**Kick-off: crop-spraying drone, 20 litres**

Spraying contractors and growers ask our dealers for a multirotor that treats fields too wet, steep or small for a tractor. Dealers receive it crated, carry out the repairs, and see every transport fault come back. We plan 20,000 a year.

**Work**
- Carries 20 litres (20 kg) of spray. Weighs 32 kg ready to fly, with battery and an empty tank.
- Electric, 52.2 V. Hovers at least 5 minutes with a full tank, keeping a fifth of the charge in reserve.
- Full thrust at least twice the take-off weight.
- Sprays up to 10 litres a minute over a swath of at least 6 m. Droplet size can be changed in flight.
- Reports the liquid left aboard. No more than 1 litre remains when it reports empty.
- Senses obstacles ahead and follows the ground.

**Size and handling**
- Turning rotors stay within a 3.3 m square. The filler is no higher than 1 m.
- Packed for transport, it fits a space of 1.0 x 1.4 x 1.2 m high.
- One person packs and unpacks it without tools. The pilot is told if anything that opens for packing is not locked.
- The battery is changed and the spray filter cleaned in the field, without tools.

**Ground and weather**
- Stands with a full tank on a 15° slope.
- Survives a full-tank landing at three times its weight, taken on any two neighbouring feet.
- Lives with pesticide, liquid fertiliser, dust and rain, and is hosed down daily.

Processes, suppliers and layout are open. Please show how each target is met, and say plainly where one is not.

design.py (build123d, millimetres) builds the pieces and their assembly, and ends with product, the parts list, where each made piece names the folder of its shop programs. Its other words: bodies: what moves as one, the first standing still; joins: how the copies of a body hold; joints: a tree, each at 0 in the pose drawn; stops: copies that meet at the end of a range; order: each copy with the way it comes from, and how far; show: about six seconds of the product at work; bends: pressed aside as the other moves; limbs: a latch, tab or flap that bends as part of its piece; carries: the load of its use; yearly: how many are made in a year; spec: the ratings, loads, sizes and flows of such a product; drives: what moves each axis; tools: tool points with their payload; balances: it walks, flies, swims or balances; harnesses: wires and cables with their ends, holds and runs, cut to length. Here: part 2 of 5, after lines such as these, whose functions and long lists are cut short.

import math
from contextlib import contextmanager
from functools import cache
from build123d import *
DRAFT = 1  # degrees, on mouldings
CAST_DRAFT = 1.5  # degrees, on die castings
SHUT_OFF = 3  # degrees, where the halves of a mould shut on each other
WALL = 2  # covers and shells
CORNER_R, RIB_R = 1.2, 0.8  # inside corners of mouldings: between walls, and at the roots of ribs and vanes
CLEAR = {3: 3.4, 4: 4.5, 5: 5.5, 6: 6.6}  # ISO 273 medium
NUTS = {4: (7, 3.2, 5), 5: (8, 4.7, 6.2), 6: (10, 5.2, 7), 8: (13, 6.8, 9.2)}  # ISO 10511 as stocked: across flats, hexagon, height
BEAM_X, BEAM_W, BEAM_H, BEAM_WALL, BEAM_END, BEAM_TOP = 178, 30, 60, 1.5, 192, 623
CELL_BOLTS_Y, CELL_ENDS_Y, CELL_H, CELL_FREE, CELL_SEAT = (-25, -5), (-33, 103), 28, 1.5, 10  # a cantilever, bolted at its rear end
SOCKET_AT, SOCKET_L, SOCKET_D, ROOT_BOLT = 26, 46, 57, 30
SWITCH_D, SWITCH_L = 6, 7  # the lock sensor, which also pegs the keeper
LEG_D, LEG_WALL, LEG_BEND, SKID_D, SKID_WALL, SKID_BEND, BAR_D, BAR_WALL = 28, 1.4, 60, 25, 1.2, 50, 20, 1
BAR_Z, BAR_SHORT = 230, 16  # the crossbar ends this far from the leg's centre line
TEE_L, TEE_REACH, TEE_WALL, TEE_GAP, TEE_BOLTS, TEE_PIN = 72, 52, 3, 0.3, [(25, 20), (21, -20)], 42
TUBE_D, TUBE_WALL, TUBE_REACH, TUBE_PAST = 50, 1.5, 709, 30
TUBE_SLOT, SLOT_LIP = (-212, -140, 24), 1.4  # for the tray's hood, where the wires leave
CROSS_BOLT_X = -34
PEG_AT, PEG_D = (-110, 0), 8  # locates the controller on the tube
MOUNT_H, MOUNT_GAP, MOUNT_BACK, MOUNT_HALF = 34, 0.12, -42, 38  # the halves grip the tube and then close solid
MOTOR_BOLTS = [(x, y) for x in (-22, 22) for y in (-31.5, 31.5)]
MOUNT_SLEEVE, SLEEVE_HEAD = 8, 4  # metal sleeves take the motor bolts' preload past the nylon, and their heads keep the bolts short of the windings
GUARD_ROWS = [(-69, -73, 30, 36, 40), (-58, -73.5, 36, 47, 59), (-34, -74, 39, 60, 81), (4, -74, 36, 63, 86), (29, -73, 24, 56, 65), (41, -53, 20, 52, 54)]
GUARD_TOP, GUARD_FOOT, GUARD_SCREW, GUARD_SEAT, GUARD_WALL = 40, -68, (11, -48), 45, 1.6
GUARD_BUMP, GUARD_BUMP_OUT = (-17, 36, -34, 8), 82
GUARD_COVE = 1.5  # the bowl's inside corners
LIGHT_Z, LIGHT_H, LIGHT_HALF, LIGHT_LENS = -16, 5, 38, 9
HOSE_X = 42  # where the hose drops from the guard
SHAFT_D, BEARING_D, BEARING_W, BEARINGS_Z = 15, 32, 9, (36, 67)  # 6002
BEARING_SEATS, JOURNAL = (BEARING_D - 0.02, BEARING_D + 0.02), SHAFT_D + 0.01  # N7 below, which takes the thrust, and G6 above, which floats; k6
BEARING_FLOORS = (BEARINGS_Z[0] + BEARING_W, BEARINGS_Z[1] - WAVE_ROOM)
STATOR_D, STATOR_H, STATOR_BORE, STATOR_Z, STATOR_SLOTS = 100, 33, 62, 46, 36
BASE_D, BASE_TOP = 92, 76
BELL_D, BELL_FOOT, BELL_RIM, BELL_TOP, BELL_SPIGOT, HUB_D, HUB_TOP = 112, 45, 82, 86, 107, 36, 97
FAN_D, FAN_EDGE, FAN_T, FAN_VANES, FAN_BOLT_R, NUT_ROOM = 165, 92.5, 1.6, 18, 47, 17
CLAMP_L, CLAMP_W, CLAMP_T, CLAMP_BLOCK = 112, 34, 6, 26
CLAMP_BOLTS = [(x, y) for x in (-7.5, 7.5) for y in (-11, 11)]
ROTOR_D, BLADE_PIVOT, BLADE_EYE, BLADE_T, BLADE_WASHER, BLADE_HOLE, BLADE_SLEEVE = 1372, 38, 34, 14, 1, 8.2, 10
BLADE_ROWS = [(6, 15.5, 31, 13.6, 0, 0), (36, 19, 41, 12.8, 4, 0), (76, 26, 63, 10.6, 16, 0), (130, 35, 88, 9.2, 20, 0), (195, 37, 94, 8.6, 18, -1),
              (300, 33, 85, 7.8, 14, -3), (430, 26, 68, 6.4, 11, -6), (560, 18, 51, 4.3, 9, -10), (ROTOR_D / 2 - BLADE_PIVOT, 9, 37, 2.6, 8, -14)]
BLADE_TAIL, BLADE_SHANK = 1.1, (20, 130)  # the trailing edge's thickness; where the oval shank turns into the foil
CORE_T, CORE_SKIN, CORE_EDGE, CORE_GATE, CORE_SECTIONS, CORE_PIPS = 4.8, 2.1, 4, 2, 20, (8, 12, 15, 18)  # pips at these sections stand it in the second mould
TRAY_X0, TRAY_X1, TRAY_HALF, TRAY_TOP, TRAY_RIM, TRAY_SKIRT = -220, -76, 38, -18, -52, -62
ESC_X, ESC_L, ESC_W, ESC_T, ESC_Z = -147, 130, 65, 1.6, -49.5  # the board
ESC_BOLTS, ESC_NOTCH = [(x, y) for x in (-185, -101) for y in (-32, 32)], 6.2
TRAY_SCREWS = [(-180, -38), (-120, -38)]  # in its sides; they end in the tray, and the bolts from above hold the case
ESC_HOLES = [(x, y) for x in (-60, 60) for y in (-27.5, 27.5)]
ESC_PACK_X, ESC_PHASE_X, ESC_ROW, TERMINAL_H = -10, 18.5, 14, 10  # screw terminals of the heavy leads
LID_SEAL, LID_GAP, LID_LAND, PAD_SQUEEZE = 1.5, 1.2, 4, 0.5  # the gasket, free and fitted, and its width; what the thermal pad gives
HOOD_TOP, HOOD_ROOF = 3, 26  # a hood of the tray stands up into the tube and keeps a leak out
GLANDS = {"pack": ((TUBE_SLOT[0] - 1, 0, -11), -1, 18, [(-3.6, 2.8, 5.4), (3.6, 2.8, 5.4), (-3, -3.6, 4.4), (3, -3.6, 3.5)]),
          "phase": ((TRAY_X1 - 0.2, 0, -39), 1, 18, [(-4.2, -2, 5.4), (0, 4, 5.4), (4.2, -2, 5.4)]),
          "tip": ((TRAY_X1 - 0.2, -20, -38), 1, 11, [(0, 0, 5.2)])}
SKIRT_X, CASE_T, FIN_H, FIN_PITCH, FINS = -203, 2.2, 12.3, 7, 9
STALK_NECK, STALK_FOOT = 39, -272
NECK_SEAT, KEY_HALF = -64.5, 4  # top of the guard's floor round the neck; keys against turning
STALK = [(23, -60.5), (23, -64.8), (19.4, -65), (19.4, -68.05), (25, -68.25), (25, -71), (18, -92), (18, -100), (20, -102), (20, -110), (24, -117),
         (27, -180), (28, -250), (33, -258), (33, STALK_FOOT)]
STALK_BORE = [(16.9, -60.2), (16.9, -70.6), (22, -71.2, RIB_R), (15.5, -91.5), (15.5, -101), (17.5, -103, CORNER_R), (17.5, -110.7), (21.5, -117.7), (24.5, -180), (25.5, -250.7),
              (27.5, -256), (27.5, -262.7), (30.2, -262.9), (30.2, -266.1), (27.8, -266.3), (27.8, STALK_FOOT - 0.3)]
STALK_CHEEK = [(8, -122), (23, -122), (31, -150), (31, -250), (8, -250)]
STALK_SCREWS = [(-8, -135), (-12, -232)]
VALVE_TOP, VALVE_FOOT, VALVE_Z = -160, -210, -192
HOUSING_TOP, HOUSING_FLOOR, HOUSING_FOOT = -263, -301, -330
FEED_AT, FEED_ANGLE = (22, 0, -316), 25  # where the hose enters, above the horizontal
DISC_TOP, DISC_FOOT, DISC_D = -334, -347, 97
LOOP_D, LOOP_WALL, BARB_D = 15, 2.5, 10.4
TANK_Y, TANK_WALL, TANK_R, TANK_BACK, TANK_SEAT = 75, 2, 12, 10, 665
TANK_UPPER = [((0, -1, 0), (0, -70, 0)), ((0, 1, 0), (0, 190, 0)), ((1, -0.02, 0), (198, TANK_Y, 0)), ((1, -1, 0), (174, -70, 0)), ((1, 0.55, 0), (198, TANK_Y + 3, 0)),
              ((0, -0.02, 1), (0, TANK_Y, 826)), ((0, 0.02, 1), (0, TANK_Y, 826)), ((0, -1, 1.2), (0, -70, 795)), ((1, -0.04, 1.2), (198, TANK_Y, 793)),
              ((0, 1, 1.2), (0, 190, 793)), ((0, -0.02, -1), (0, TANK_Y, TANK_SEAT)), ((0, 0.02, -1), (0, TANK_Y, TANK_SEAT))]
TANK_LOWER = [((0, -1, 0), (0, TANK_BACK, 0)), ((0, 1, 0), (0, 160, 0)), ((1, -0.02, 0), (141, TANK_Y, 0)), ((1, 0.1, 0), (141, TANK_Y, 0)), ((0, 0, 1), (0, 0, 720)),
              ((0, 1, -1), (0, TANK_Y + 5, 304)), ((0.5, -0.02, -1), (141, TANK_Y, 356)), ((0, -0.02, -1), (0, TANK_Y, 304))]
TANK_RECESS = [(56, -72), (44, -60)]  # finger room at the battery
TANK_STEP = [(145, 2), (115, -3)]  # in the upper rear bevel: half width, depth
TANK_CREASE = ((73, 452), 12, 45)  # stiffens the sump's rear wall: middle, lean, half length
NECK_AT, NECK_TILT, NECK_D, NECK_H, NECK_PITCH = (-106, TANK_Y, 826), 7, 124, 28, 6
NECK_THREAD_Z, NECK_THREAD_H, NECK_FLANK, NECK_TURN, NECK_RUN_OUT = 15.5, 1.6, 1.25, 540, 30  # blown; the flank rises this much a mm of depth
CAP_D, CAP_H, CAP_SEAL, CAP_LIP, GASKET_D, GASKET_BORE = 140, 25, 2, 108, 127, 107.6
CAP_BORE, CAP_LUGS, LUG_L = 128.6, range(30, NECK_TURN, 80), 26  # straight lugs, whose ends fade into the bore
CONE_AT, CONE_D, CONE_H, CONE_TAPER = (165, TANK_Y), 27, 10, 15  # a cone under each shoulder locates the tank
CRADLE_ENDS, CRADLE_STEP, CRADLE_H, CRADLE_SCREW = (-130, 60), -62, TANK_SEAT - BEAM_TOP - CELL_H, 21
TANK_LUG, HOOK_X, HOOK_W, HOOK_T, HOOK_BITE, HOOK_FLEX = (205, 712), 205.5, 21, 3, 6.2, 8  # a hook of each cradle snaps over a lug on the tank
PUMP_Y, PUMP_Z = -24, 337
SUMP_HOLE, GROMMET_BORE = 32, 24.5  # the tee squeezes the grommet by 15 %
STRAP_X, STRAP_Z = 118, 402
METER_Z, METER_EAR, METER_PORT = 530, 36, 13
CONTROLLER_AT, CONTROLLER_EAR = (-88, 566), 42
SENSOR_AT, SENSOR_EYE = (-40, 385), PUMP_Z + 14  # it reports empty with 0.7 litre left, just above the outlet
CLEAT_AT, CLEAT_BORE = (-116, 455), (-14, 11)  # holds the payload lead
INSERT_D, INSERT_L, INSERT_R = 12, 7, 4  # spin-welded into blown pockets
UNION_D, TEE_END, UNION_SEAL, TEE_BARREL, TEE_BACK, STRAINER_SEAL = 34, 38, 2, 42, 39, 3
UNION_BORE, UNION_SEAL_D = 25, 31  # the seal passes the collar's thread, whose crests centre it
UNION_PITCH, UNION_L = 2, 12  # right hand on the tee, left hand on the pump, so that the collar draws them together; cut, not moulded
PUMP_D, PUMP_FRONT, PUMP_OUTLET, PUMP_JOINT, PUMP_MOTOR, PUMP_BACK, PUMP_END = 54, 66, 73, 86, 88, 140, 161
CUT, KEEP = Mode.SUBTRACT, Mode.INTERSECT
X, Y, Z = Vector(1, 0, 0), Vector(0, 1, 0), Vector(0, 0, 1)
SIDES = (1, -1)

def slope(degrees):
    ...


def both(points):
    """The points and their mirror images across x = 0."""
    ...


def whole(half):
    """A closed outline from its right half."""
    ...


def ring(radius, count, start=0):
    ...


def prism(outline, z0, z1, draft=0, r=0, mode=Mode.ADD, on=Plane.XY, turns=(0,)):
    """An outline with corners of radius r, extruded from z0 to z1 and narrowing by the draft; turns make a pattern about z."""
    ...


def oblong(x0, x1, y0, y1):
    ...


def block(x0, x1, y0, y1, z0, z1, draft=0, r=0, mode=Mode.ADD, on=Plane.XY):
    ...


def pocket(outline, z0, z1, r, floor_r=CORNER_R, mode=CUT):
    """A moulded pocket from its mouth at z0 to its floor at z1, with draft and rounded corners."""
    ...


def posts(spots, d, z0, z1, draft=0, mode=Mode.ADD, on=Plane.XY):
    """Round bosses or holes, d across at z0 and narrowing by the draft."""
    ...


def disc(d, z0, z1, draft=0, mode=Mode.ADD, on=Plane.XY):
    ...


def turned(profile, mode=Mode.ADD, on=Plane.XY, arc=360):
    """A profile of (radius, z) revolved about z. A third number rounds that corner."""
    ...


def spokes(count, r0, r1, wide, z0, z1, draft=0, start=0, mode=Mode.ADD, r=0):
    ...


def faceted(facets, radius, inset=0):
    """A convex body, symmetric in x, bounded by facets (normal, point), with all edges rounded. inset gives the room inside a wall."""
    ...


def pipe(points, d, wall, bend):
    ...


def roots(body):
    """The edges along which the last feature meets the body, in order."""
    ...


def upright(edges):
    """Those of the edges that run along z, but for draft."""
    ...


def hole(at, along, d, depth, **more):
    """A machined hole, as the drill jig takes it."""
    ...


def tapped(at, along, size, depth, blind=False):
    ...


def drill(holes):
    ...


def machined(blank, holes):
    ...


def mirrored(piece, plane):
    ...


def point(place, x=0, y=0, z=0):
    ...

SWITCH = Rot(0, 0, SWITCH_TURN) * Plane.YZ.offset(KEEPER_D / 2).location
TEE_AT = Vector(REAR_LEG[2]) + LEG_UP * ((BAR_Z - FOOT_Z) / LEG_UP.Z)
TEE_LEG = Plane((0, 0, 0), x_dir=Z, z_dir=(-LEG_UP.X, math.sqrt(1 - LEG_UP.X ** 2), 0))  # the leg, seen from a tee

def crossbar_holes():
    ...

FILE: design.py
@cache
def make_crossbar():
    with BuildPart() as bar:
        with BuildSketch(Plane.YZ):
            Circle(BAR_D / 2)
            Circle(BAR_D / 2 - BAR_WALL, mode=CUT)
        extrude(amount=TEE_AT.X - BAR_SHORT, both=True)
        drill(crossbar_holes())
    return bar.part


@cache
def tee_room():
    with BuildPart() as room:
        disc(LEG_D, -TEE_L, TEE_L, on=TEE_LEG)
        disc(BAR_D, 0, TEE_REACH + 30, on=Plane.YZ)
    return room.part


@cache
def make_tee_half_a():
    with BuildPart() as tee:
        disc(LEG_D + 2 * TEE_WALL, -TEE_L / 2, TEE_L / 2, on=TEE_LEG)
        disc(BAR_D + 2 * TEE_WALL, 0, TEE_REACH, on=Plane.YZ)
        split(bisect_by=Plane.XY.offset(TEE_GAP))
        prism([(0, -35), (17, -35), (36, -12), (38, 12), (25, 32), (6, 34)], TEE_GAP, TEE_GAP + TEE_WALL, 2, 3)
        add(tee_room(), mode=CUT)
        posts([*TEE_BOLTS, (TEE_PIN, 0)], CLEAR[4], 0, 20, mode=CUT)
    return tee.part


@cache
def make_tee_half_b():
    return mirrored(make_tee_half_a(), Plane.XY)


# ---------------------------------------------------------------- arms, motors and rotors
ACROSS = Plane.XZ  # sketches in (x, z), extruded toward -y


@cache
def make_arm_tube(*corners):
    with BuildPart() as tube:
        disc(TUBE_D, -TUBE_REACH, TUBE_PAST, on=Plane.YZ)
        disc(TUBE_D - 2 * TUBE_WALL, -TUBE_REACH, TUBE_PAST, mode=CUT, on=Plane.YZ)
        x0, x1, wide = TUBE_SLOT
        block(x0 - 2 * SLOT_LIP, x1 + SLOT_LIP, -wide / 2 - SLOT_LIP, wide / 2 + SLOT_LIP, 0, -TUBE_D, r=2 + SLOT_LIP, mode=CUT)
        posts([(CROSS_BOLT_X, 0)], CLEAR[5], -TUBE_D, TUBE_D, mode=CUT, on=ACROSS)
        posts([PEG_AT], PEG_D, 0, TUBE_D, mode=CUT)
        posts([(ROOT_BOLT - TUBE_REACH, 0)], CLEAR[5], -TUBE_D, TUBE_D, mode=CUT, on=Plane(Rot(-ROLLS[corners[0]], 0, 0)))
        for corner in corners:  # the keeper covers the hole of the other hand
            disc(SWITCH_D, 0, -SWITCH_L, mode=CUT, on=Plane(TIPS[corner].inverse() * KEEPERS[corner] * SWITCH))
    return tube.part


@cache
def mount_room():
    with BuildPart() as room:
        disc(TUBE_D, -75, 75, on=Plane.YZ)
        posts([(CROSS_BOLT_X, 0)], CLEAR[5], -75, 75, on=ACROSS)
    return room.part


@cache
def make_motor_mount():
    """Two of these, face to face, clamp the tube."""
    x, y = MOTOR_BOLTS[-1]
    with BuildPart() as mount:
        disc(TUBE_D + 6, MOUNT_BACK, TUBE_PAST, on=Plane.YZ)
        block(MOUNT_BACK - 1, TUBE_PAST + 1, -40, 40, 0, 5)
        block(MOUNT_BACK, TUBE_PAST, -MOUNT_HALF, MOUNT_HALF, MOUNT_GAP, MOUNT_H, DRAFT, 4, KEEP)
        for side in SIDES:
            block(side * x - 1.8, side * x + 1.8, -y, y, 2, MOUNT_H, 0.7)
            block(-x, x, side * y - 1.8, side * y + 1.8, 2, MOUNT_H, 0.7)
        posts(MOTOR_BOLTS, 12.7, 2, MOUNT_H, 0.7)
        add(mount_room(), mode=CUT)
        posts(MOTOR_BOLTS, MOUNT_SLEEVE + 0.8, MOUNT_GAP, MOUNT_H, 0.6, CUT)
    return mount.part


@cache
def guard_body(inset=0):
    """The right half of the bowl; with inset, the room inside it."""
    past = 1 if inset else 0
    with BuildPart() as body:
        for k, (z, back, rear, half, nose) in enumerate(GUARD_ROWS):
            wall = inset * (1.25 if 1 < k < 4 else 1.45)
            back, rear, half, nose = back + wall, rear - wall, half - wall, nose - wall
            with BuildSketch(Plane.XY.offset(z)) as section:
                with BuildLine():
                    Bezier((nose, 0), (nose - 1, -0.55 * half), (0.55 * nose, -half), (0, -half))
                    Bezier((0, -half), (0.45 * back, -half), (0.8 * back, -0.4 * half - 0.6 * rear), (back + 1, -rear))
                    Polyline((back + 1, -rear), (back, 0), *([(back, past), (nose, past)] if past else []), (nose, 0))
                make_face()
                if inset == GUARD_WALL:
                    fillet(section.vertices().sort_by_distance((back + 1, -rear, 0))[0], GUARD_COVE + 0.5)
        loft(ruled=True)
        block(-120, 120, GUARD_FOOT + inset, GUARD_TOP - inset, -past, 90, DRAFT, mode=KEEP, on=ACROSS)
        if inset == GUARD_WALL:
            fillet([e for k in (0, -1) for e in body.faces().sort_by(Axis.Z)[k].edges() if e.center().Y < 0.9], GUARD_COVE)
        x0, x1, z0, z1 = GUARD_BUMP
        block(x0 + inset, x1 - inset, z0 + inset, z1 - inset, 40, GUARD_BUMP_OUT - inset, 4, 9 - inset, on=ACROSS)
        fillet(body.faces().sort_by(Axis.Y)[0].edges(), 4.5 - inset)
    return body.part


@cache
def guard_openings():
    """The mould's parting follows them."""
    with BuildPart() as openings:
        disc(BASE_D + 1, GUARD_TOP - 8, GUARD_TOP + 30)
        disc(TUBE_D + 0.4, -105, -65, on=Plane.YZ)
        block(-105, -65, -50.5, -15, 0, 24, SHUT_OFF, on=ACROSS)  # wires to the controller
        disc(STALK_NECK, GUARD_FOOT - 30, GUARD_FOOT + 6)
        block(-22.9, -15, GUARD_FOOT - 30, GUARD_FOOT + 6, 0, KEY_HALF, SHUT_OFF, on=ACROSS)
        posts([(HOSE_X, 0)], 16, GUARD_FOOT - 30, -50)
        split(bisect_by=ACROSS)
    return openings.part


def nut_pocket(spot, d, floor):
    """Narrows the floor of a counterbore to a hexagon that holds the nut."""
    flats = NUTS[d][0] + 0.3
    posts([spot], flats + 4, floor, floor + 3, on=ACROSS)
    prism([(spot[0] + x, spot[1] + z) for x, z in ring(flats / math.sqrt(3), 6, 90)], floor + 3, floor, DRAFT, mode=CUT, on=ACROSS)


@cache
def make_right_guard():
    with BuildPart() as bosses:
        posts([(CROSS_BOLT_X, 0)], 16.5, 62, 38.2, DRAFT, on=ACROSS)
        posts([GUARD_SCREW], 14, 58, 0, DRAFT, on=ACROSS)
        block(57.4, 60, LIGHT_Z - 8, LIGHT_Z + 8, 50, 15, 0.5, on=ACROSS)  # backs the light
        add(guard_body(GUARD_WALL / 2), mode=KEEP)
    with BuildPart() as pad:  # carries the stalk
        block(-31, 31, -100, NECK_SEAT + 60 * slope(DRAFT), 60, 0, DRAFT, on=ACROSS)
        add(guard_body(GUARD_WALL / 2), mode=KEEP)
    with BuildPart() as guard:
        add(guard_body())
        add(guard_body(GUARD_WALL), mode=CUT)
        add(pad.part)
        add(guard_openings(), mode=CUT)
        block(50, 100, LIGHT_Z - LIGHT_H / 2 - 0.5, LIGHT_Z + LIGHT_H / 2 + 0.5, 0, LIGHT_HALF + 0.2, 0.7, mode=CUT, on=ACROSS)
        posts([(0, LIGHT_Z)], LIGHT_LENS + 0.4, 70, 100, mode=CUT, on=Plane.YZ)
        add(bosses.part)
        fillet([e for e in roots(guard) if e.is_closed], RIB_R)
        posts([(CROSS_BOLT_X, 0)], 11.6, 64, GUARD_SEAT, DRAFT, CUT, ACROSS)
        posts([(CROSS_BOLT_X, 0)], CLEAR[5], 30, 50, mode=CUT, on=ACROSS)
        posts([GUARD_SCREW], 10, 60, 3, 0.6, CUT, ACROSS)
        posts([GUARD_SCREW], CLEAR[4], -1, 5, mode=CUT, on=ACROSS)
    return guard.part


@cache
def make_left_guard():
    with BuildPart() as guard:
        add(make_right_guard())
        nut_pocket((CROSS_BOLT_X, 0), 5, GUARD_SEAT)
        nut_pocket(GUARD_SCREW, 4, 3)
        mirror(about=Plane.XZ, mode=Mode.REPLACE)
    return guard.part


@cache
def make_arm_light():
    with BuildPart() as flange:
        block(60, 100, -LIGHT_HALF + 6, LIGHT_HALF - 6, LIGHT_Z - 6, LIGHT_Z + 6)
        add(guard_body(GUARD_WALL + 0.1), mode=KEEP)
    with BuildPart() as light:
        block(60, 100, -LIGHT_HALF, 0, LIGHT_Z - LIGHT_H / 2, LIGHT_Z + LIGHT_H / 2)
        add(guard_body(), mode=KEEP)
        add(flange.part)
        split(bisect_by=Plane.XZ)
        mirror(about=Plane.XZ)
        posts([(0, LIGHT_Z)], LIGHT_LENS, 70, 85, on=Plane.YZ)
    return light.part


BASE_OUTSIDE = [(STATOR_BORE / 2 - 0.52, BASE_TOP), (STATOR_BORE / 2 - 0.02, BASE_TOP - 0.5), (STATOR_BORE / 2 - 0.02, STATOR_Z)]


@cache
def base_casting():
    with BuildPart() as base:
        turned([(28.3, MOUNT_H), (BASE_D / 2, MOUNT_H), (BASE_D / 2 - 0.2, MOUNT_H + 4), (33.5, MOUNT_H + 4), (33.2, STATOR_Z),
                (32, STATOR_Z), (31.4, BASE_TOP), (29, BASE_TOP)])
        turned([(15.6, MOUNT_H), (19.4, MOUNT_H), (18.6, BASE_TOP), (15.6, BASE_TOP), (15.3, BEARING_FLOORS[1] + 0.4), (14, BEARING_FLOORS[1] + 0.4),
                (13.5, BEARING_FLOORS[0] - 0.4), (15.3, BEARING_FLOORS[0] - 0.4)])
        spokes(6, 17, 30, 3.6, MOUNT_H, BASE_TOP - 6, 1)
        posts(MOTOR_BOLTS, 11, MOUNT_H + 1, MOUNT_H + 8, 3)
        block(-9, 9, 35, 60, MOUNT_H + 5, MOUNT_H - 1, 3, 3, CUT)  # way for the phase leads
    return base.part


def base_holes():
    return [tapped((x, y, MOUNT_H), Z, 5, 9) for x, y in MOTOR_BOLTS]


@cache
def make_motor_base():
    with BuildPart() as base:
        add(base_casting())
        turned([*BASE_OUTSIDE, (35, STATOR_Z), (35, BASE_TOP)], CUT)
        for seat, mouth, floor in zip(BEARING_SEATS, (MOUNT_H, BASE_TOP), BEARING_FLOORS):
            disc(seat, mouth, floor, mode=CUT)
            disc(seat + 1, mouth, mouth + math.copysign(0.5, floor - mouth), 45, CUT)
        drill(base_holes())
    return base.part


@cache
def make_stator():
    with BuildPart() as stator:
        with BuildSketch(Plane.XY.offset(STATOR_Z)):
            Circle(STATOR_D / 2)
            Circle(STATOR_BORE / 2, mode=CUT)
            with PolarLocations(STATOR_D / 2 - 5, STATOR_SLOTS, 180 / STATOR_SLOTS):
                Rectangle(16, 1, mode=CUT)
        extrude(amount=STATOR_H)
        with BuildSketch(Plane.XY.offset(STATOR_Z - 2.5)):  # the coils' end turns
            with PolarLocations(42, STATOR_SLOTS):
                Rectangle(11, 5)
        extrude(amount=STATOR_H + 5)
    return stator.part


@cache
def make_magnet_ring():
    with BuildPart() as magnets:
        turned([(STATOR_D / 2 + 0.5, BELL_FOOT), (BELL_D / 2, BELL_FOOT), (BELL_D / 2, BELL_RIM), (BELL_SPIGOT / 2, BELL_RIM),
                (BELL_SPIGOT / 2, BELL_RIM - 3.5), (STATOR_D / 2 + 0.5, BELL_RIM - 3.5)])
    return magnets.part


SHAFT_HEAD_D, SHAFT_HEAD, SHAFT_HOLLOW = 18, 2.5, (9, 40)
SPIGOT_D, SPIGOT_L, SPIGOT_PLAY = 12, 5, 0.02  # the shaft's end centres the propeller
HUB_STOCK = 0.4  # faced off the propeller's seat
BELL_BORE = JOURNAL - 0.03  # press fit; the head and the end screw clamp it, and it carries no torque


@cache
def bell_casting():
    top = HUB_TOP + HUB_STOCK
    with BuildPart() as bell:
        turned([(6.6, BASE_TOP - 0.5), (10, BASE_TOP - 0.5), (10.4, BELL_TOP - 3), (50.5, BELL_TOP - 3), (50.8, BELL_RIM - 3), (53.9, BELL_RIM - 3),
                (54.1, BELL_RIM - 0.4), (BELL_D / 2 - 0.1, BELL_RIM - 0.4), (BELL_D / 2, BELL_TOP), (11.5, BELL_TOP), (11.2, top), (7.1, top)])
        turned([(14.6, BELL_TOP - 2), (14.9, BASE_TOP + 0.4), (16.3, BASE_TOP + 0.4), (16.6, BELL_TOP - 2)])  # keeps spray off the upper bearing
        posts(CLAMP_BOLTS, 9, BELL_TOP, top, 2)
        spokes(2, 10, HUB_D / 2, 4, BELL_TOP, top, 2)
        posts(ring(34, 6), 24, BELL_TOP - 4, BELL_TOP + 1, 3, CUT)  # cooling air
    return bell.part


def bell_holes():
    return ([tapped((x, y, HUB_TOP), -Z, 4, 9, True) for x, y in CLAMP_BOLTS]
            + [tapped((x, y, BELL_TOP), -Z, 3, 4) for x, y in ring(FAN_BOLT_R, 6, 30)])


@cache
def make_motor_bell():
    with BuildPart() as bell:
        add(bell_casting())
        disc(24, BASE_TOP - 1, BASE_TOP, mode=CUT)
        disc(HUB_D + 4, HUB_TOP, HUB_TOP + 1, mode=CUT)
        turned([(BELL_SPIGOT / 2 - 0.02, BELL_RIM - 4), (60, BELL_RIM - 4), (60, BELL_RIM), (BELL_SPIGOT / 2 - 0.02, BELL_RIM)], CUT)
        disc(BELL_BORE, BASE_TOP, HUB_TOP, mode=CUT)
        disc(SHAFT_HEAD_D + 0.4, HUB_TOP - SHAFT_HEAD - 0.5, HUB_TOP, mode=CUT)
        drill(bell_holes())
    return bell.part


SHAFT_FOOT, SHAFT_TOP, SHAFT_THREAD = BEARINGS_Z[0] + 0.3, HUB_TOP - 0.5, 13


@cache
def make_motor_shaft():
    spigot, end = (SPIGOT_D - SPIGOT_PLAY) / 2, SHAFT_TOP + SPIGOT_L
    with BuildPart() as shaft:
        turned([(0, SHAFT_FOOT), (JOURNAL / 2 - 0.6, SHAFT_FOOT), (JOURNAL / 2, SHAFT_FOOT + 0.6), (JOURNAL / 2, SHAFT_TOP - SHAFT_HEAD),
                (SHAFT_HEAD_D / 2, SHAFT_TOP - SHAFT_HEAD), (SHAFT_HEAD_D / 2, SHAFT_TOP), (spigot, SHAFT_TOP), (spigot, end - 0.5), (spigot - 0.5, end), (0, end)])
        r, floor = SHAFT_HOLLOW[0] / 2, SHAFT_TOP - SHAFT_HOLLOW[1]
        turned([(0, floor), (r, floor + r * slope(20)), (r, end), (0, end)], CUT)
        drill([tapped((0, 0, SHAFT_FOOT), Z, 6, SHAFT_THREAD, True)])
    return shaft.part


FAN_LIP, FAN_UNDERSIDE = FAN_EDGE - 4.5, [(HUB_D / 2 + 1.1, HUB_TOP - 0.5 - FAN_T), (FAN_D / 2 - 2, FAN_EDGE - FAN_T)]


@cache
def make_fan_disc():
    bore, rim = HUB_D / 2 + 1, FAN_D / 2
    with BuildPart() as room:  # between the vanes
        turned([*FAN_UNDERSIDE, (rim - 1.6, FAN_EDGE - 7.5), (FAN_UNDERSIDE[0][0], FAN_EDGE - 7.5)])
        spokes(FAN_VANES, 51, rim, 1.8, HUB_TOP, BELL_TOP - 2, DRAFT, 10, CUT, 0.8)
        posts(ring(FAN_BOLT_R, 6, 30), 11, HUB_TOP, BELL_TOP - 2, DRAFT, CUT)
        roof = max(room.faces(), key=lambda face: face.area * face.normal_at().Z)
        fillet([e for e in roof.edges() if math.hypot(e.center().X, e.center().Y) > BLADE_PIVOT], RIB_R)
    with BuildPart() as fan:
        spokes(FAN_VANES, 51, rim - 0.5, 1.8, HUB_TOP, BELL_TOP, DRAFT, 10, r=0.8)
        posts(ring(FAN_BOLT_R, 6, 30), 11, HUB_TOP, BELL_TOP, DRAFT)
        split(bisect_by=Plane.XY.offset(FAN_LIP), keep=Keep.BOTTOM)
        with BuildPart():
            turned([(bore, HUB_TOP - 0.5), (rim - 0.5, FAN_EDGE), (rim, FAN_EDGE - 0.5), (rim - 0.2, FAN_LIP), (bore + 1, FAN_LIP), FAN_UNDERSIDE[0]])
            add(room.part, mode=CUT)
        posts(ring(FAN_BOLT_R, 6, 30), 6.8, HUB_TOP, BELL_TOP + FAN_T, DRAFT, CUT)
        posts(ring(FAN_BOLT_R, 6, 30), CLEAR[3], BELL_TOP, HUB_TOP, mode=CUT)
        posts(ring(BLADE_PIVOT, 2), NUT_ROOM, BELL_TOP, HUB_TOP, mode=CUT)  # room for the blade nuts
    return fan.part


CLAMP_H = CLAMP_T + BLADE_WASHER + BLADE_T / 2


@cache
def clamp_casting():
    with BuildPart() as clamp:
        with BuildSketch():
            SlotOverall(CLAMP_L, CLAMP_W)
        extrude(amount=CLAMP_T, taper=CAST_DRAFT)
        block(-CLAMP_BLOCK / 2, CLAMP_BLOCK / 2, 0.5 - CLAMP_W / 2, CLAMP_W / 2 - 0.5, CLAMP_T, CLAMP_H, CAST_DRAFT, 1)
        for x, y in ((2.5, 13), (9.5, 5)):  # coring
            block(-x, x, -y, y, CLAMP_H, CLAMP_T - 1, 3, 1.5, CUT)
        posts(CLAMP_BOLTS, CLEAR[4] - 0.3, CLAMP_H, 3, 2, CUT)
    return clamp.part


def clamp_holes():
    return [hole((0, 0, 0), Z, SPIGOT_D - 0.2, CLAMP_H, ream=SPIGOT_D), *[hole((x, y, CLAMP_H), -Z, CLEAR[4], CLAMP_H) for x, y in CLAMP_BOLTS],
            *[hole((x, y, CLAMP_T), -Z, BLADE_HOLE, CLAMP_T) for x, y in ring(BLADE_PIVOT, 2)]]


@cache
def make_blade_clamp():
    return machined(clamp_casting(), clamp_holes())


def foil_depth(x, thick, along):
    """A section's thickness along its chord, from 0 to 1."""
    blend = min(max((x - BLADE_SHANK[0]) / (BLADE_SHANK[1] - BLADE_SHANK[0]), 0), 1)
    taper = 0.5 + 1.5 * blend ** 2 * (3 - 2 * blend)
    crest = 0.5 / (0.5 + taper)
    return along ** 0.5 * ((thick / crest ** 0.5 - BLADE_TAIL) * ((1 - along) / (1 - crest)) ** taper + BLADE_TAIL)


def blade_line(row, along, side=0):
    """A point of a blade section: on the upper (1) or lower face, or on the camber line."""
    x, lead, chord, thick, pitch, droop = row
    y = lead - along * chord
    return Vector(x, y, droop + y * slope(pitch) + min(pitch, 10) / 70 * chord * along * (1 - along) + side * foil_depth(x, thick, along) / 2)


def core_line(row, along, side=0):
    """The same for the core, which fills the thick part of the section."""
    x, _, chord, thick, *_ = row
    nose = CORE_EDGE / chord
    tail = min(1 - nose, max(k / 500 for k in range(500) if foil_depth(x, thick, k / 500) > 2 * CORE_SKIN + 0.8))
    return blade_line(row, nose + along * (tail - nose)) + Z * side * foil_depth(x, min(CORE_T, thick - 2 * CORE_SKIN), along) / 2


@cache
def blade_sections():
    curves = [Edge.make_spline([row[k:k + 3] for row in BLADE_ROWS], parameters=list(range(len(BLADE_ROWS)))) for k in (0, 3)]
    return [[value for curve in curves for value in curve.geom_adaptor().Value(k / 3).Coord()] for k in range(25)]


@cache
def blade_foil(core=False):
    stations, line = (1, 0.75, 0.5, 0.3, 0.14, 0.04), core_line if core else blade_line
    with BuildPart() as foil:
        sections = []
        for row in blade_sections()[:CORE_SECTIONS if core else None]:
            outline = [*[line(row, s, 1) for s in stations], line(row, 0), *[line(row, s, -1) for s in reversed(stations)]]
            sections.append(Face(Wire([Edge.make_spline(outline, parameters=list(range(len(outline)))), Edge.make_line(outline[-1], outline[0])])))
        loft(sections)
    return foil.part


@cache
def blade_body(core=False):
    eye, half = (BLADE_EYE / 2 - CORE_EDGE, CORE_T / 2 + 0.2) if core else (BLADE_EYE / 2, BLADE_T / 2)
    with BuildPart() as body:
        add(blade_foil(core))
        turned([(0, -half), (eye - 0.1, -half), (eye, 0), (eye - 0.1, half), (0, half)], on=Plane.XY.rotated((0, 0, 180)))
        disc(BLADE_SLEEVE + 0.2, -BLADE_T, BLADE_T, mode=CUT)
    return body.part


@cache
def core_pips():
    with BuildPart() as pips:
        for spot in (core_line(blade_sections()[k], 0.4) for k in CORE_PIPS):
            for side in (-1, 1):
                block(-4, 4, -1.5, 1.5, 0, side * BLADE_T / 2, 2, on=Plane(spot))
    return pips.part


def core_gate():
    """The stub of the core's gate, which the skin covers."""
    with BuildPart() as stub:
        rim = CORE_EDGE - BLADE_EYE / 2
        block(rim - 0.1, rim + 1, -CORE_GATE / 2 - 0.1, CORE_GATE / 2 + 0.1, -0.1, CORE_GATE + 0.1)
    return stub.part


@cache
def make_blade_core_ccw():
    with BuildPart() as core:
        add(core_pips())
        add(blade_foil(), mode=KEEP)
        add(blade_body(True))
    return core.part


@cache
def make_blade_core_cw():
    return mirrored(make_blade_core_ccw(), Plane.XZ)

@cache
def make_blade_ccw():
    with BuildPart() as blade:
        add(blade_body())
        add([blade_body(True), core_pips(), core_gate()], mode=CUT)
    return blade.part


@cache
def make_blade_cw():
    return mirrored(make_blade_ccw(), Plane.XZ)


@cache
def saddle_room():
    with BuildPart() as room:
        disc(TUBE_D, TRAY_X0 - 30, TRAY_X1 + 30, on=Plane.YZ)
        prism(whole([(TUBE_D / 2 + 1.6, -30), (TUBE_D / 2 - 0.03, 1)]), TRAY_X0 - 30, TRAY_X1 + 30, on=Plane.YZ)
    return room.part


SADDLE_FOOT, SADDLE_EAR = TRAY_TOP + 0.2, 3.5  # it grips the tube and then closes solid on the tray


@cache
def make_controller_saddle():
    with BuildPart() as saddle:
        disc(TUBE_D + 4, TRAY_X0, TRAY_X1, on=Plane.YZ)
        prism(whole([(TUBE_D / 2 + 3.4, -30), (TUBE_D / 2 + 1.98, 1)]), TRAY_X0, TRAY_X1, on=Plane.YZ)
        split(bisect_by=Plane.XY.offset(SADDLE_FOOT))
        block(TRAY_X0 + 20, TRAY_X1 - 10, 1 - TRAY_HALF, TRAY_HALF - 1, SADDLE_FOOT, SADDLE_FOOT + SADDLE_EAR, 3, 8)
        add(saddle_room(), mode=CUT)
        posts([PEG_AT], PEG_D - 0.15, TUBE_D / 2 + 0.5, TUBE_D / 2 - 2.5, DRAFT)
        posts([PEG_AT], PEG_D - 3, TUBE_D / 2 - 2.5, TUBE_D / 2 - 0.3, DRAFT, CUT)
        posts(ESC_BOLTS, CLEAR[4], TRAY_TOP, 0, mode=CUT)
    return saddle.part


LID_FACE = TRAY_RIM + LID_GAP


@cache
def tray_body(inset=0):
    """With inset, the room inside it."""
    (x0, x1, wide), out = TUBE_SLOT, SLOT_LIP - 0.15 - inset
    with BuildPart() as hood:
        block(x0 - out, x1 + out, -wide / 2 - out, wide / 2 + out, -TUBE_D / 2 - 3, HOOD_TOP - inset, 0.6, max(2 + out, 0.6))
        split(bisect_by=Plane((x0 + HOOD_ROOF, 0, HOOD_TOP - 1.1 * inset), z_dir=(-slope(25), 0, -1)))
        if inset:
            fillet([e for e in hood.edges() if e.bounding_box().min.Z > -TUBE_D / 2], RIB_R)
    with BuildPart() as body:
        block(TRAY_X0 + inset, TRAY_X1 - inset, inset - TRAY_HALF, TRAY_HALF - inset, TRAY_SKIRT, TRAY_TOP - inset, DRAFT, 6 - inset)
        disc(TUBE_D + 2 * inset, TRAY_X0 - 1, TRAY_X1 + 1, mode=CUT, on=Plane.YZ)
        if inset:
            fillet(roots(body).filter_by(Axis.X), 2 * WALL)
        add(hood.part)
    return body.part


def lid_outline(inset=0):
    """Of the case and its gasket, which are narrower inside the tray's skirt."""
    narrow, wide = TRAY_HALF - WALL - 0.5 - inset, TRAY_HALF - 0.3 - inset
    half = [(TRAY_X0 + WALL + 0.5 + inset, narrow), (SKIRT_X + 1, narrow), (SKIRT_X + 9, wide), (TRAY_X1 - 0.3 - inset, wide)]
    return [*half, *[(x, -y) for x, y in reversed(half)]]


@cache
def tray_cutaway():
    """Leaves the inboard skirt. The mould's parting follows it."""
    with BuildPart() as room:
        prism([(SKIRT_X - 10, TRAY_SKIRT - 1), (0, TRAY_SKIRT - 1), (0, LID_FACE), (SKIRT_X, LID_FACE)], -70, 70, on=ACROSS)
    return room.part


@cache
def tray_moulding():
    with BuildPart() as land:  # the gasket's face inside the skirt
        block(TRAY_X0, ESC_BOLTS[0][0], -TRAY_HALF, TRAY_HALF, TRAY_TOP, LID_FACE, 0.6)
        block(TRAY_X0 + 4.4, 0, 4.4 - TRAY_HALF, TRAY_HALF - 4.4, LID_FACE, TRAY_TOP, 0.6, 2, CUT)
    with BuildPart() as room:
        add(tray_body(WALL))
        add(land.part, mode=CUT)
        split(bisect_by=Plane.XY.offset(LID_FACE))
        posts(ESC_BOLTS, 11.2, TRAY_TOP, LID_FACE, 0.6, CUT)
        fillet(upright(roots(room)), 1.5)
        walls = [e for face in room.faces() if abs(face.normal_at().Z) < 0.1 and face.center().Z < -TUBE_D / 2 for e in face.edges()]
        fillet([e for e in walls if e.bounding_box().min.Z > LID_FACE + 1], WALL / 2)
        with BuildPart():
            add(tray_body(WALL))
            split(bisect_by=Plane.XY.offset(LID_FACE), keep=Keep.BOTTOM)
        for (x, z), side in ((spot, side) for spot in TRAY_SCREWS for side in SIDES):
            block(x - 2.6, x + 2.6, side * 29, side * 40, TRAY_TOP, z - 3, 0.6, mode=CUT)
    with BuildPart() as tray:
        add(tray_body())
        add(room.part, mode=CUT)
        add(tray_cutaway(), mode=CUT)
        posts(ESC_BOLTS, 7.4, LID_FACE, TRAY_RIM, 2)  # these stop the gasket's squeeze
        posts(ESC_BOLTS, CLEAR[4] + 0.6, TRAY_RIM, TRAY_TOP, 0.6, CUT)
    return tray.part


def tray_holes():
    holes = [hole(Vector(at) + X * out, X * -out, d, WALL + 1.7) for at, out, d, _ in GLANDS.values()]
    side_face = TRAY_HALF - (TRAY_SCREWS[0][1] - 3 - TRAY_SKIRT) * slope(DRAFT)
    return holes + [tapped((x, side * side_face, z), Y * -side, 3, 5.8, True) for x, z in TRAY_SCREWS for side in SIDES]


@cache
def make_controller_tray():
    return machined(tray_moulding(), tray_holes())


@cache
def make_controller_gasket():
    with BuildPart() as opening:
        prism(lid_outline(LID_LAND), 0, LID_SEAL, r=1)
        posts(ESC_BOLTS, 12, 0, LID_SEAL, mode=CUT)
    with BuildPart() as gasket:
        prism(lid_outline(), 0, LID_SEAL, r=5)
        add(opening.part, mode=CUT)
        posts(ESC_BOLTS, 7.5, 0, LID_SEAL, mode=CUT)
    return gasket.part


@cache
def make_gland(kind, lead_d=None):
    """A split grommet with a hole for each lead, in the arm end's coordinates."""
    at, out, d, ways = GLANDS[kind]
    with BuildPart() as gland:
        r, wall = d / 2 + 0.45, WALL + 0.3
        turned([(0, 1.2), (r + 0.9, 1.2), (r + 0.9, 0), (r, 0), (r, -wall), (r + 0.8, -wall), (r - 0.9, -wall - 1.5), (0, -wall - 1.5)], on=Plane(at, z_dir=X * out))
        for y, z, bore in ways:
            posts([(at[1] + y, at[2] + z)], lead_d or bore, at[0] - 5, at[0] + 5, mode=CUT, on=Plane.YZ)
    return gland.part


@cache
def case_casting():
    foot = TRAY_RIM - CASE_T
    with BuildPart() as case:
        prism(lid_outline(), TRAY_RIM, foot, CAST_DRAFT, 5)
        for k in range(-5, FINS):
            x = -166 + k * FIN_PITCH
            block(x - 1.2, x + 1.2, -26 - 8 * (k >= 0), 26 + 8 * (k >= 0), foot + 1, foot - (FIN_H if k >= 0 else 4), 2)
        posts(ESC_BOLTS, 9, foot + 1, foot - 6.3, 3)
        posts([(ESC_X + x, y) for x, y in ESC_HOLES], 7, foot + 1, foot - 6.3, 3)
        posts([(ESC_X + x, y) for x, y in ESC_HOLES], 7, TRAY_RIM, ESC_Z, 3)
    return case.part


def case_holes():
    return ([tapped((x, y, TRAY_RIM), -Z, 4, 9) for x, y in ESC_BOLTS]
            + [tapped((ESC_X + x, y, ESC_Z), -Z, 3, 5.5, True) for x, y in ESC_HOLES])


@cache
def make_controller_case():
    return machined(case_casting(), case_holes())


def bare_board(length, width, thick, holes):
    with BuildPart() as board:
        block(-length / 2, length / 2, -width / 2, width / 2, 0, thick)
        posts(holes, 3.2, 0, thick, mode=CUT)
    return board.part


@cache
def make_controller_board():
    with BuildPart() as board:
        add(bare_board(ESC_L, ESC_W, ESC_T, ESC_HOLES))
        posts([(x - ESC_X, math.copysign(ESC_W / 2, y)) for x, y in ESC_BOLTS], 2 * ESC_NOTCH, 0, ESC_T, mode=CUT)
    return board.part


@cache
def make_thermal_pad():
    with BuildPart() as pad:
        x = ESC_X + ESC_PHASE_X
        block(x - 21, x + 31, -24, 24, TRAY_RIM - PAD_SQUEEZE, ESC_Z)  # at its free thickness
        block(x - 6, x + 6, -ESC_ROW - 6, ESC_ROW + 6, TRAY_RIM - PAD_SQUEEZE, ESC_Z, mode=CUT)  # clears the phase terminals' pins
    return pad.part


# ---------------------------------------------------------------- atomizers
@cache
def stalk_body():
    with BuildPart() as floor:  # the flange follows the drafted floor of the guard
        block(-30, 30, 1, -30, -2, 0, on=Plane(Pos(0, 0, NECK_SEAT + 0.05) * Rot(-DRAFT, 0, 0)))
        disc(2 * STALK[2][0], GUARD_FOOT, -55, mode=CUT)
    with BuildPart() as body:
        turned([(0, STALK[0][1] + 1.1), *STALK, (0, STALK_FOOT - 1.9)], on=Plane.XY.rotated((0, 0, 180)), arc=180)
        prism(STALK_CHEEK, 0, 19, 3, 4, on=ACROSS)
        add(floor.part, mode=CUT)
        block(-22.5, -18, GUARD_FOOT - 1, NECK_SEAT + 1, 0, KEY_HALF - 0.1, DRAFT, on=ACROSS)
    return body.part


@cache
def stalk_room():
    with BuildPart() as room:
        prism([(8, -124.5), (21, -124.5), (28.5, -150.5), (28.5, -247.5), (8, -247.5)], -1, 16.5, 3, 2.5, on=ACROSS)
        fillet(room.faces().sort_by(Axis.Y)[0].edges(), CORNER_R)
        turned([(0, -50), (STALK_BORE[0][0], -50), *STALK_BORE[1:-1], (STALK_BORE[-1][0], -285), (0, -285)], on=Plane.XY.rotated((0, 0, 90)))
        posts([(0, VALVE_Z)], 20.2, 20, 45, on=Plane.YZ)
        posts(STALK_SCREWS, 13.5, 30, 0, DRAFT, CUT, ACROSS)
        block(-31, -28, HOUSING_TOP - 4, HOUSING_TOP + 1, 14, -1, 0.5, mode=CUT, on=ACROSS)  # meets the flat on the housing's flange
    return room.part


@cache
def stalk_shell():
    with BuildPart() as stalk:
        add(stalk_body())
        add(stalk_room(), mode=CUT)
        posts(STALK_SCREWS, 9.6, 30, 3, DRAFT, CUT, ACROSS)
        posts(STALK_SCREWS, CLEAR[4], -1, 5, mode=CUT, on=ACROSS)
    return stalk.part


@cache
def make_right_stalk():
    with BuildPart() as stalk:
        add(stalk_shell())
        for spot in STALK_SCREWS:
            nut_pocket(spot, 4, 3)
    return stalk.part


@cache
def make_left_stalk():
    return mirrored(stalk_shell(), Plane.XZ)


@cache
def make_spray_valve():
    side = Plane((0, 0, VALVE_Z), z_dir=X)
    with BuildPart() as valve:
        posts([(HOSE_X, 0)], 18, VALVE_FOOT, VALVE_TOP)
        posts([(HOSE_X, 0)], BARB_D, VALVE_FOOT - 12, VALVE_FOOT)
        turned([(0, -2), (12, -2), (12, 27.7), (10, 27.7), (10, 31.1), (14, 31.1), (14, 44), (10, 52), (0, 52)], on=side)
        posts([(HOSE_X, 0)], 6, VALVE_FOOT - 12, VALVE_TOP, mode=CUT)
    return valve.part


FEED = Plane(FEED_AT, x_dir=Y, z_dir=(1, 0, slope(FEED_ANGLE)))
ATOMIZER_BOLTS = [(0, -12.5), (0, 12.5)]


@cache
def housing_moulding():
    with BuildPart() as housing:
        turned([(25, HOUSING_TOP), (30, HOUSING_TOP), (29.9, HOUSING_TOP - 3), (27.6, HOUSING_TOP - 3, RIB_R), (27.2, -284), (26.2, -286), (25.8, HOUSING_FLOOR - 1),
                (23.4, HOUSING_FLOOR - 4, CORNER_R), (22.8, HOUSING_FOOT), (20.8, HOUSING_FOOT), (20.3, HOUSING_FLOOR - WALL, CORNER_R), (4, HOUSING_FLOOR - WALL),
                (4.1, HOUSING_FLOOR), (23.2, HOUSING_FLOOR, CORNER_R)])
        posts(ATOMIZER_BOLTS, CLEAR[3], HOUSING_FLOOR - WALL, HOUSING_FLOOR, mode=CUT)
        block(-32, -27.8, -15, 15, HOUSING_TOP - 3, HOUSING_TOP, DRAFT, mode=CUT)  # flat against turning
    return housing.part


def housing_holes():
    return [hole(FEED.origin + FEED.z_dir * 5, -FEED.z_dir, 8, 10)]


@cache
def make_atomizer_housing():
    return machined(housing_moulding(), housing_holes())


@cache
def make_feed_nipple():
    with BuildPart() as nipple:
        disc(8, -4.3, 4)
        disc(8.8, -4.3, -8, 10)  # catches behind the wall
        disc(BARB_D, 4, 14)
        disc(6, -8, 14, mode=CUT)
    return nipple.part


def loop_path():
    end = FEED.origin + FEED.z_dir * 6
    return [(HOSE_X, 0, VALVE_FOOT), (HOSE_X, 0, VALVE_FOOT - 20), (59, 0, -262), tuple(end + FEED.z_dir * 30), tuple(end)]


@cache
def make_feed_hose():
    return pipe(loop_path(), LOOP_D, LOOP_WALL, 30)


@cache
def make_atomizer_motor():
    with BuildPart() as motor:
        disc(42, HOUSING_FLOOR, HOUSING_FLOOR + 40)
        disc(30, HOUSING_FLOOR + 8, HOUSING_FLOOR + 34, mode=CUT)
        disc(5.06, HOUSING_FLOOR, HOUSING_FLOOR + 38, mode=CUT)
        posts(ATOMIZER_BOLTS, 3, HOUSING_FLOOR, HOUSING_FLOOR + 7, mode=CUT)
    return motor.part


@cache
def make_atomizer_rotor():
    with BuildPart() as rotor:
        disc(5, DISC_TOP - 14, HOUSING_FLOOR + 37.5)
        disc(29, HOUSING_FLOOR + 8.1, HOUSING_FLOOR + 33.9)
        disc(7.5, DISC_TOP + 3, DISC_TOP + 9)
        block(2, 3, -3, 3, DISC_TOP - 14, DISC_TOP + 3, mode=CUT)  # driving flat
    return rotor.part


@cache
def make_atomizer_disc():
    with BuildPart() as plate:
        turned([(0, DISC_TOP + 3), (5.3, DISC_TOP + 3), (5.5, DISC_TOP, RIB_R), (39, DISC_TOP), (DISC_D / 2, DISC_FOOT), (DISC_D / 2 - 2.3, DISC_FOOT),
                (37.9, DISC_TOP - 2, CORNER_R), (5.5, DISC_TOP - 2, RIB_R), (5.3, DISC_TOP - 6), (0, DISC_TOP - 6)])
        spokes(24, 14, 38, 1.2, DISC_TOP - 0.5, DISC_TOP + 2.5, 3)
        with BuildSketch(Plane.XY.offset(DISC_TOP - 6)):
            Circle(2.55)
            with Locations((3.05, 0)):
                Rectangle(2, 6, mode=CUT)
        extrude(amount=9, mode=CUT)
    return plate.part


# ---------------------------------------------------------------- tank and pumps
NECK = Plane(Pos(NECK_AT) * Rot(0, -NECK_TILT, 0))
TANK_FACE = Plane.XZ.offset(-TANK_BACK)  # the sump's rear wall; its z points aft
INSERTS = [*both([(STRAP_X, STRAP_Z), (METER_EAR, METER_Z)]), *[(CONTROLLER_AT[0], CONTROLLER_AT[1] + s * CONTROLLER_EAR) for s in SIDES], SENSOR_AT, CLEAT_AT]

LUG_TOP = (TANK_LUG[0], TANK_Y, TANK_LUG[1])
TANK_LUGS = [((1, 0, 0), LUG_TOP), ((0, 0, 1), LUG_TOP), ((1, 0, -0.6), (*LUG_TOP[:2], LUG_TOP[2] - 8)), ((0, 0, -1), (0, 0, LUG_TOP[2] - 38)),
             *[((0, side, 0), (0, TANK_Y + side * 14, 0)) for side in SIDES]]


def neck_thread(inset):
    """The ridge runs out into the neck at both ends. The wall follows it, so that it shows inside as a groove."""
    crest, root = NECK_D / 2 + NECK_THREAD_H - 1.4 * inset, NECK_D / 2 - inset - 0.3
    half, ridges = (crest - root) * NECK_FLANK, []

    def section(turn):
        sunk = (crest - root) * max(0, 1 - min(turn, NECK_TURN - turn) / NECK_RUN_OUT)
        return Rot(0, 0, turn) * Pos(-sunk, 0, NECK_THREAD_Z + NECK_PITCH * turn / 360) * Face(Wire.make_polygon([(root, 0, -half), (crest, 0, 0), (root, 0, half)]))

    ends = [0, *range(NECK_RUN_OUT, NECK_TURN, 120), NECK_TURN]
    for start, stop in zip(ends, ends[1:]):
        ridges.append(NECK.location * loft([section(start + (stop - start) * k / 10) for k in range(11)], mode=Mode.PRIVATE))
    return ridges


@cache
def tank_body(inset=0, neck=NECK_H):
    with BuildPart() as body:
        add(faceted(TANK_UPPER, TANK_R, inset))
        prism(whole([(x + 0.41 * inset, y + inset) for x, y in TANK_RECESS]), 600, 900, mode=CUT)
        normal, at = TANK_UPPER[7]
        prism(whole([(x + 0.08 * inset, y - inset) for x, y in TANK_STEP]), -40, 70, mode=CUT, on=Plane(at, x_dir=-X, z_dir=Vector(normal).cross(X)))
        add(faceted(TANK_LOWER, TANK_R, inset))
        fillet(body.edges(Select.NEW), 5 + inset)
        (x, z), lean, reach = TANK_CREASE
        for side in SIDES:
            block(-9, 9, -reach, reach, -inset, -2 - inset, 74, mode=CUT, on=Plane(TANK_FACE.location * Pos(side * x, z) * Rot(0, 0, -side * lean)))
        add(faceted(TANK_LUGS, 4.5, inset))
        fillet(body.edges(Select.NEW), 1 + inset)
        disc(NECK_D - 2 * inset, -30, neck + inset, on=Plane(NECK.location * Rot(0, 0, 100)))
        fillet(body.edges(Select.NEW), 5 + inset)
        add(neck_thread(inset))
        with BuildPart(mode=Mode.PRIVATE) as cones:
            posts(both([CONE_AT]), CONE_D + 8 * slope(CONE_TAPER) - 2 * inset, TANK_SEAT + 4, TANK_SEAT - CONE_H + inset, CONE_TAPER)
            fillet(cones.edges().group_by(Axis.Z)[0], 6 - inset)
        add(cones.part)
        fillet(body.edges(Select.NEW), 0.5 + inset)
        for x, z in INSERTS:
            with BuildPart(mode=Mode.PRIVATE) as pocket:
                posts([(x, z)], INSERT_D + 2 * inset, 1, -INSERT_L - inset, on=TANK_FACE)
                fillet(pocket.edges().sort_by(Axis.Y)[-1], INSERT_R + inset)
            add(pocket.part, mode=CUT)
    return body.part


def tank_holes():
    return [hole(point(NECK.location.inverse(), 0, TANK_BACK, PUMP_Z), Y, SUMP_HOLE, TANK_WALL + 1)]


@cache
def make_tank():
    """Drawn along its neck."""
    with BuildPart() as tank:
        add(NECK.location.inverse() * tank_body())
        add(NECK.location.inverse() * tank_body(TANK_WALL), mode=CUT)
        drill(tank_holes())
    return tank.part


CRADLE_SCREWS = [(BEAM_X - CONE_AT[0], side * CRADLE_SCREW) for side in SIDES]


HOOK_IN, HOOK_Z = HOOK_X - CONE_AT[0], TANK_LUG[1] + 0.5 - BEAM_TOP - CELL_H


@cache
def hook_window():
    """The core reaches the hook's underside through this."""
    with BuildPart() as window:
        block(HOOK_IN - HOOK_BITE - 3.5, HOOK_IN + 5, -HOOK_W / 2, HOOK_W / 2, 0, HOOK_Z, SHUT_OFF)
        block(0, HOOK_IN + 0.7, -HOOK_W, HOOK_W, 0, HOOK_Z, 0.6, mode=KEEP)
    return window.part


@cache
def make_right_tank_cradle():
    """Stands on a load cell, with x outward; its top follows the tank's shoulder."""
    back, nose = CRADLE_ENDS
    with BuildPart() as room:
        for y0, y1 in ((back + 2.5, -96), (-94, CRADLE_STEP + 0.5), (CRADLE_STEP + 2.5, -39), (-37, 37), (39, nose - 2.5)):
            for x0, x1 in ((-14.5 if y0 > CRADLE_STEP else 0.5, 12), (14, 21.7)):
                pocket(oblong(x0, x1, y0, y1), 0, CRADLE_H - 2 + 0.02 * min(abs(y0), abs(y1)) * (y0 * y1 > 0), 1.6, mode=Mode.ADD)
        pocket(oblong(24, HOOK_IN - HOOK_BITE - 5, 1.5 - HOOK_W / 2, HOOK_W / 2 - 1.5), 0, CRADLE_H - 2, 1.6, mode=Mode.ADD)
        for x, y, r in [(0, 0, CONE_D / 2 + 2.5), *[(*spot, 6.3) for spot in CRADLE_SCREWS]]:  # bosses
            turned([(0, 0), (r - 0.25, 0), (r, CRADLE_H - 2, RIB_R), (r + 1, CRADLE_H - 2), (r + 1, CRADLE_H), (0, CRADLE_H)], CUT, Plane(Pos(x, y)))
    with BuildPart() as hook:
        out, barb = HOOK_IN + HOOK_T, HOOK_IN - HOOK_BITE
        block(barb - 0.7, out + 0.5, -HOOK_W, HOOK_W, 0, HOOK_Z + 24, 0.6)
        block(0, out + 10, -HOOK_W / 2, HOOK_W / 2, 0, HOOK_Z + 24, SHUT_OFF, mode=KEEP)
        prism([(HOOK_IN, 0), (out + 1, 0), (out + 1, HOOK_Z + 24), (HOOK_IN + 0.7, HOOK_Z + 24), (HOOK_IN + 0.4, HOOK_Z + 9), (barb - 1, HOOK_Z), (HOOK_IN, HOOK_Z)],
              -HOOK_W, HOOK_W, mode=KEEP, on=ACROSS)
        for y in (-5.6, 0.9):
            block(barb - 3, HOOK_IN + 0.7, y, y + 4.7, HOOK_Z + 24, HOOK_Z + 2, 0.8, mode=CUT)
    with BuildPart() as cradle:
        prism([(-2, back), (24, back), (24, nose), (-17, nose), (-17, CRADLE_STEP), (-2, CRADLE_STEP)], 0, CRADLE_H + 3, DRAFT, 4)  # the pumps pass its narrow end
        block(20, HOOK_IN + HOOK_T + 1.5, -HOOK_W / 2 - 2.5, HOOK_W / 2 + 2.5, 0, CRADLE_H + 3, DRAFT, 2)
        fillet(upright(roots(cradle)), 2)
        prism([(-150, CRADLE_H + 3), (0, CRADLE_H), (150, CRADLE_H + 3), (150, 30), (-150, 30)], -30, 50, mode=CUT, on=Plane.YZ)
        add(hook.part)
        add([room.part, hook_window()], mode=CUT)
        disc(CONE_D + 1.2, CRADLE_H + 1, 0, DRAFT, CUT)
        posts(CRADLE_SCREWS, 8.8, CRADLE_H + 1, 3.5, DRAFT, CUT)
        posts(CRADLE_SCREWS, CLEAR[4], 0, 4, mode=CUT)
    return cradle.part


@cache
def make_left_tank_cradle():
    return mirrored(make_right_tank_cradle(), Plane.YZ)


LUG_TIP = NECK_D / 2 + 0.3
LUG_LEAD = math.degrees(math.atan(NECK_PITCH / (math.tau * LUG_TIP)))
LUG_PLACES = [Pos(0, 0, NECK_THREAD_Z + NECK_PITCH * (turn / 360 - 0.5)) * Rot(0, 0, turn) for turn in CAP_LUGS]


@cache
def cap_windows():
    with BuildPart() as windows:
        for lug in LUG_PLACES:
            top = NECK_H + CAP_SEAL + 3 - lug.position.Z
            with BuildPart():
                block(LUG_TIP - 0.1, CAP_D / 2, -LUG_L / 2 - 0.1, LUG_L / 2 + 0.1, 0, top, -SHUT_OFF, on=Plane(lug))
                disc(CAP_BORE + 1, top, 0, 0.8, KEEP, Plane(lug * Rot(0, 0, 180)))
    return windows.part


@cache
def make_tank_cap():
    under, bore, lip = NECK_H + CAP_SEAL, CAP_BORE / 2, CAP_LIP / 2
    top, foot = under + 3, under + 3 - CAP_H
    nose = NECK_PITCH / 2 - (NECK_D / 2 + NECK_THREAD_H - LUG_TIP) * NECK_FLANK - 0.2
    with BuildPart() as lug:
        prism([(LUG_TIP, 0), (LUG_TIP + 0.05, -nose), (LUG_TIP + 3, -nose - 3 * NECK_FLANK), (LUG_TIP + 3, nose + 3 * NECK_FLANK), (LUG_TIP + 0.05, nose)], -LUG_L, LUG_L,
              on=Plane(Rot(LUG_LEAD, 0, 0) * ACROSS.location))
        block(0, CAP_D, -LUG_L / 2, LUG_L / 2, -6, 6, mode=KEEP)
        disc(CAP_BORE + 1.4, -6, 6, mode=KEEP, on=Plane.XY.rotated((0, 0, 180)))
    with BuildPart() as cap:
        turned([(0, top), (CAP_D / 2 - 1.5, top), (CAP_D / 2, top - 1.5), (CAP_D / 2, top - 3), (bore + 2.8, top - 4), (bore + 2.5, foot), (bore + 0.1, foot),
                (bore - 0.15, under), (lip, under), (lip, under - 2.5), (lip - 1.5, under - 2.5), (lip - 1.7, under), (0, under)])
        spokes(24, bore + 1.5, CAP_D / 2 - 0.5, 2.5, top - 3, top - 12, 2)
        add(cap_windows(), mode=CUT)
        add([place * lug.part for place in LUG_PLACES])
        spokes(12, 16, 60, 2.5, top - 1, top + 7, 2)  # grip
        disc(34, top - 1, top + 7, 2)
        disc(29, top + 8, top, 2, CUT)
        disc(12, under, top, mode=CUT)  # for the breather
    return cap.part


@cache
def make_cap_gasket():
    with BuildPart() as gasket:
        disc(GASKET_D, 0, CAP_SEAL)
        disc(GASKET_BORE, 0, CAP_SEAL, mode=CUT)
    return gasket.part


@cache
def make_breather():
    with BuildPart() as valve:
        turned([(1.5, -2), (7, -2), (7, 0), (6, 0), (6, 3), (11, 3), (9, 6), (1.5, 6)])
    return valve.part


@cache
def make_tank_insert():
    with BuildPart() as insert:
        disc(INSERT_D, 0, -INSERT_L)
        fillet(insert.edges().sort_by(Axis.Z)[0], INSERT_R)
        disc(4, 0, 0.8 - INSERT_L, mode=CUT)
    return insert.part


@cache
def make_sump_grommet():
    with BuildPart() as grommet:
        turned([(GROMMET_BORE / 2, 3), (19, 3), (19, 0), (SUMP_HOLE / 2, 0), (SUMP_HOLE / 2, -TANK_WALL), (17.3, -4), (17.3, -5), (14.5, -9),
                (GROMMET_BORE / 2, -9)])  # the conical lip draws up on whatever wall the parison leaves
    return grommet.part


@cache
def tee_barrel_room():
    with BuildPart() as room:
        turned([(0, TEE_BACK + 1), (18.4, TEE_BACK + 1), (17.6, -19), (10.6, -26), (10.2, -45), (0, -45)])
    return room.part


@cache
def tee_side_core(side):
    with BuildPart() as core:
        disc(UNION_BORE, side * TEE_END, 0, DRAFT, on=Plane.YZ)
        add(tee_barrel_room(), mode=CUT)
    return core.part


@cache
def tee_moulding():
    """z points aft, from the tank to the strainer cap."""
    with BuildPart() as tee:
        turned([(0, TEE_BACK), (TEE_BARREL / 2 + 0.1, TEE_BACK), (21.5, 0), (21, -20), (13.4, -28), (12.9, -30), (12.7, -43), (0, -43)])
        disc(UNION_D, -TEE_END, TEE_END, on=Plane.YZ)
        add(tee_barrel_room(), mode=CUT)
        for side in SIDES:
            disc(UNION_BORE, side * TEE_END, 0, DRAFT, CUT, Plane.YZ)
    return tee.part


def turned_down(blank, d, z0, z1):
    with BuildPart() as piece:
        add(blank)
        turned([(d / 2, z0), (d / 2 + 2, z0), (d / 2 + 2, z1), (d / 2, z1)], CUT)
    return piece.part


@cache
def make_sump_tee():
    return turned_down(tee_moulding(), TEE_BARREL, TEE_BACK, TEE_BACK - UNION_L - 4)


@cache
def make_strainer():
    with BuildPart() as strainer:
        turned([(15, -18.9), (17.5, -18.9), (17.5, -16), (16, -16), (16, TEE_BACK - 3), (17.8, TEE_BACK - 3), (17.8, TEE_BACK + 2.9), (15, TEE_BACK + 2.9)])
        spokes(12, 14, 17, 5, -14, TEE_BACK - 6, mode=CUT)
    return strainer.part


@cache
def strainer_cap_moulding():
    under, rim = TEE_BACK + STRAINER_SEAL, TEE_BACK - UNION_L
    with BuildPart() as cap:
        disc(TEE_BARREL + 6, rim, under + 3, DRAFT)
        spokes(8, 22, 28.5, 3.2, rim, under + 3, 2)
        disc(TEE_BARREL - UNION_PITCH, rim, under, 0.55, CUT)
        fillet(cap.edges(Select.LAST).filter_by(GeomType.CIRCLE).sort_by(Axis.Z)[-1], RIB_R)
    return cap.part


@cache
def make_strainer_cap():
    return machined(strainer_cap_moulding(), [hole((0, 0, TEE_BACK + 1), -Z, TEE_BARREL, UNION_L + 1)])


@cache
def collar_moulding():
    mouths = TEE_END - UNION_L, TEE_END + UNION_SEAL + UNION_L
    with BuildPart() as collar:
        disc(UNION_D + 6, *mouths, DRAFT)
        spokes(16, 18, 26, 2.8, *mouths, DRAFT)
        disc(UNION_D - UNION_PITCH + 0.2, *mouths, 0.55, CUT)
    return collar.part


@cache
def make_pump_collar():
    return machined(collar_moulding(), [hole((0, 0, TEE_END - UNION_L), Z, UNION_D, 2 * UNION_L + UNION_SEAL)])


OUTLET = Plane((0, 0, PUMP_OUTLET), x_dir=Y, z_dir=X)
OUTLET_TOP, ELBOW_THREAD, ELBOW_L = 42, 10, 12  # M10 x 1
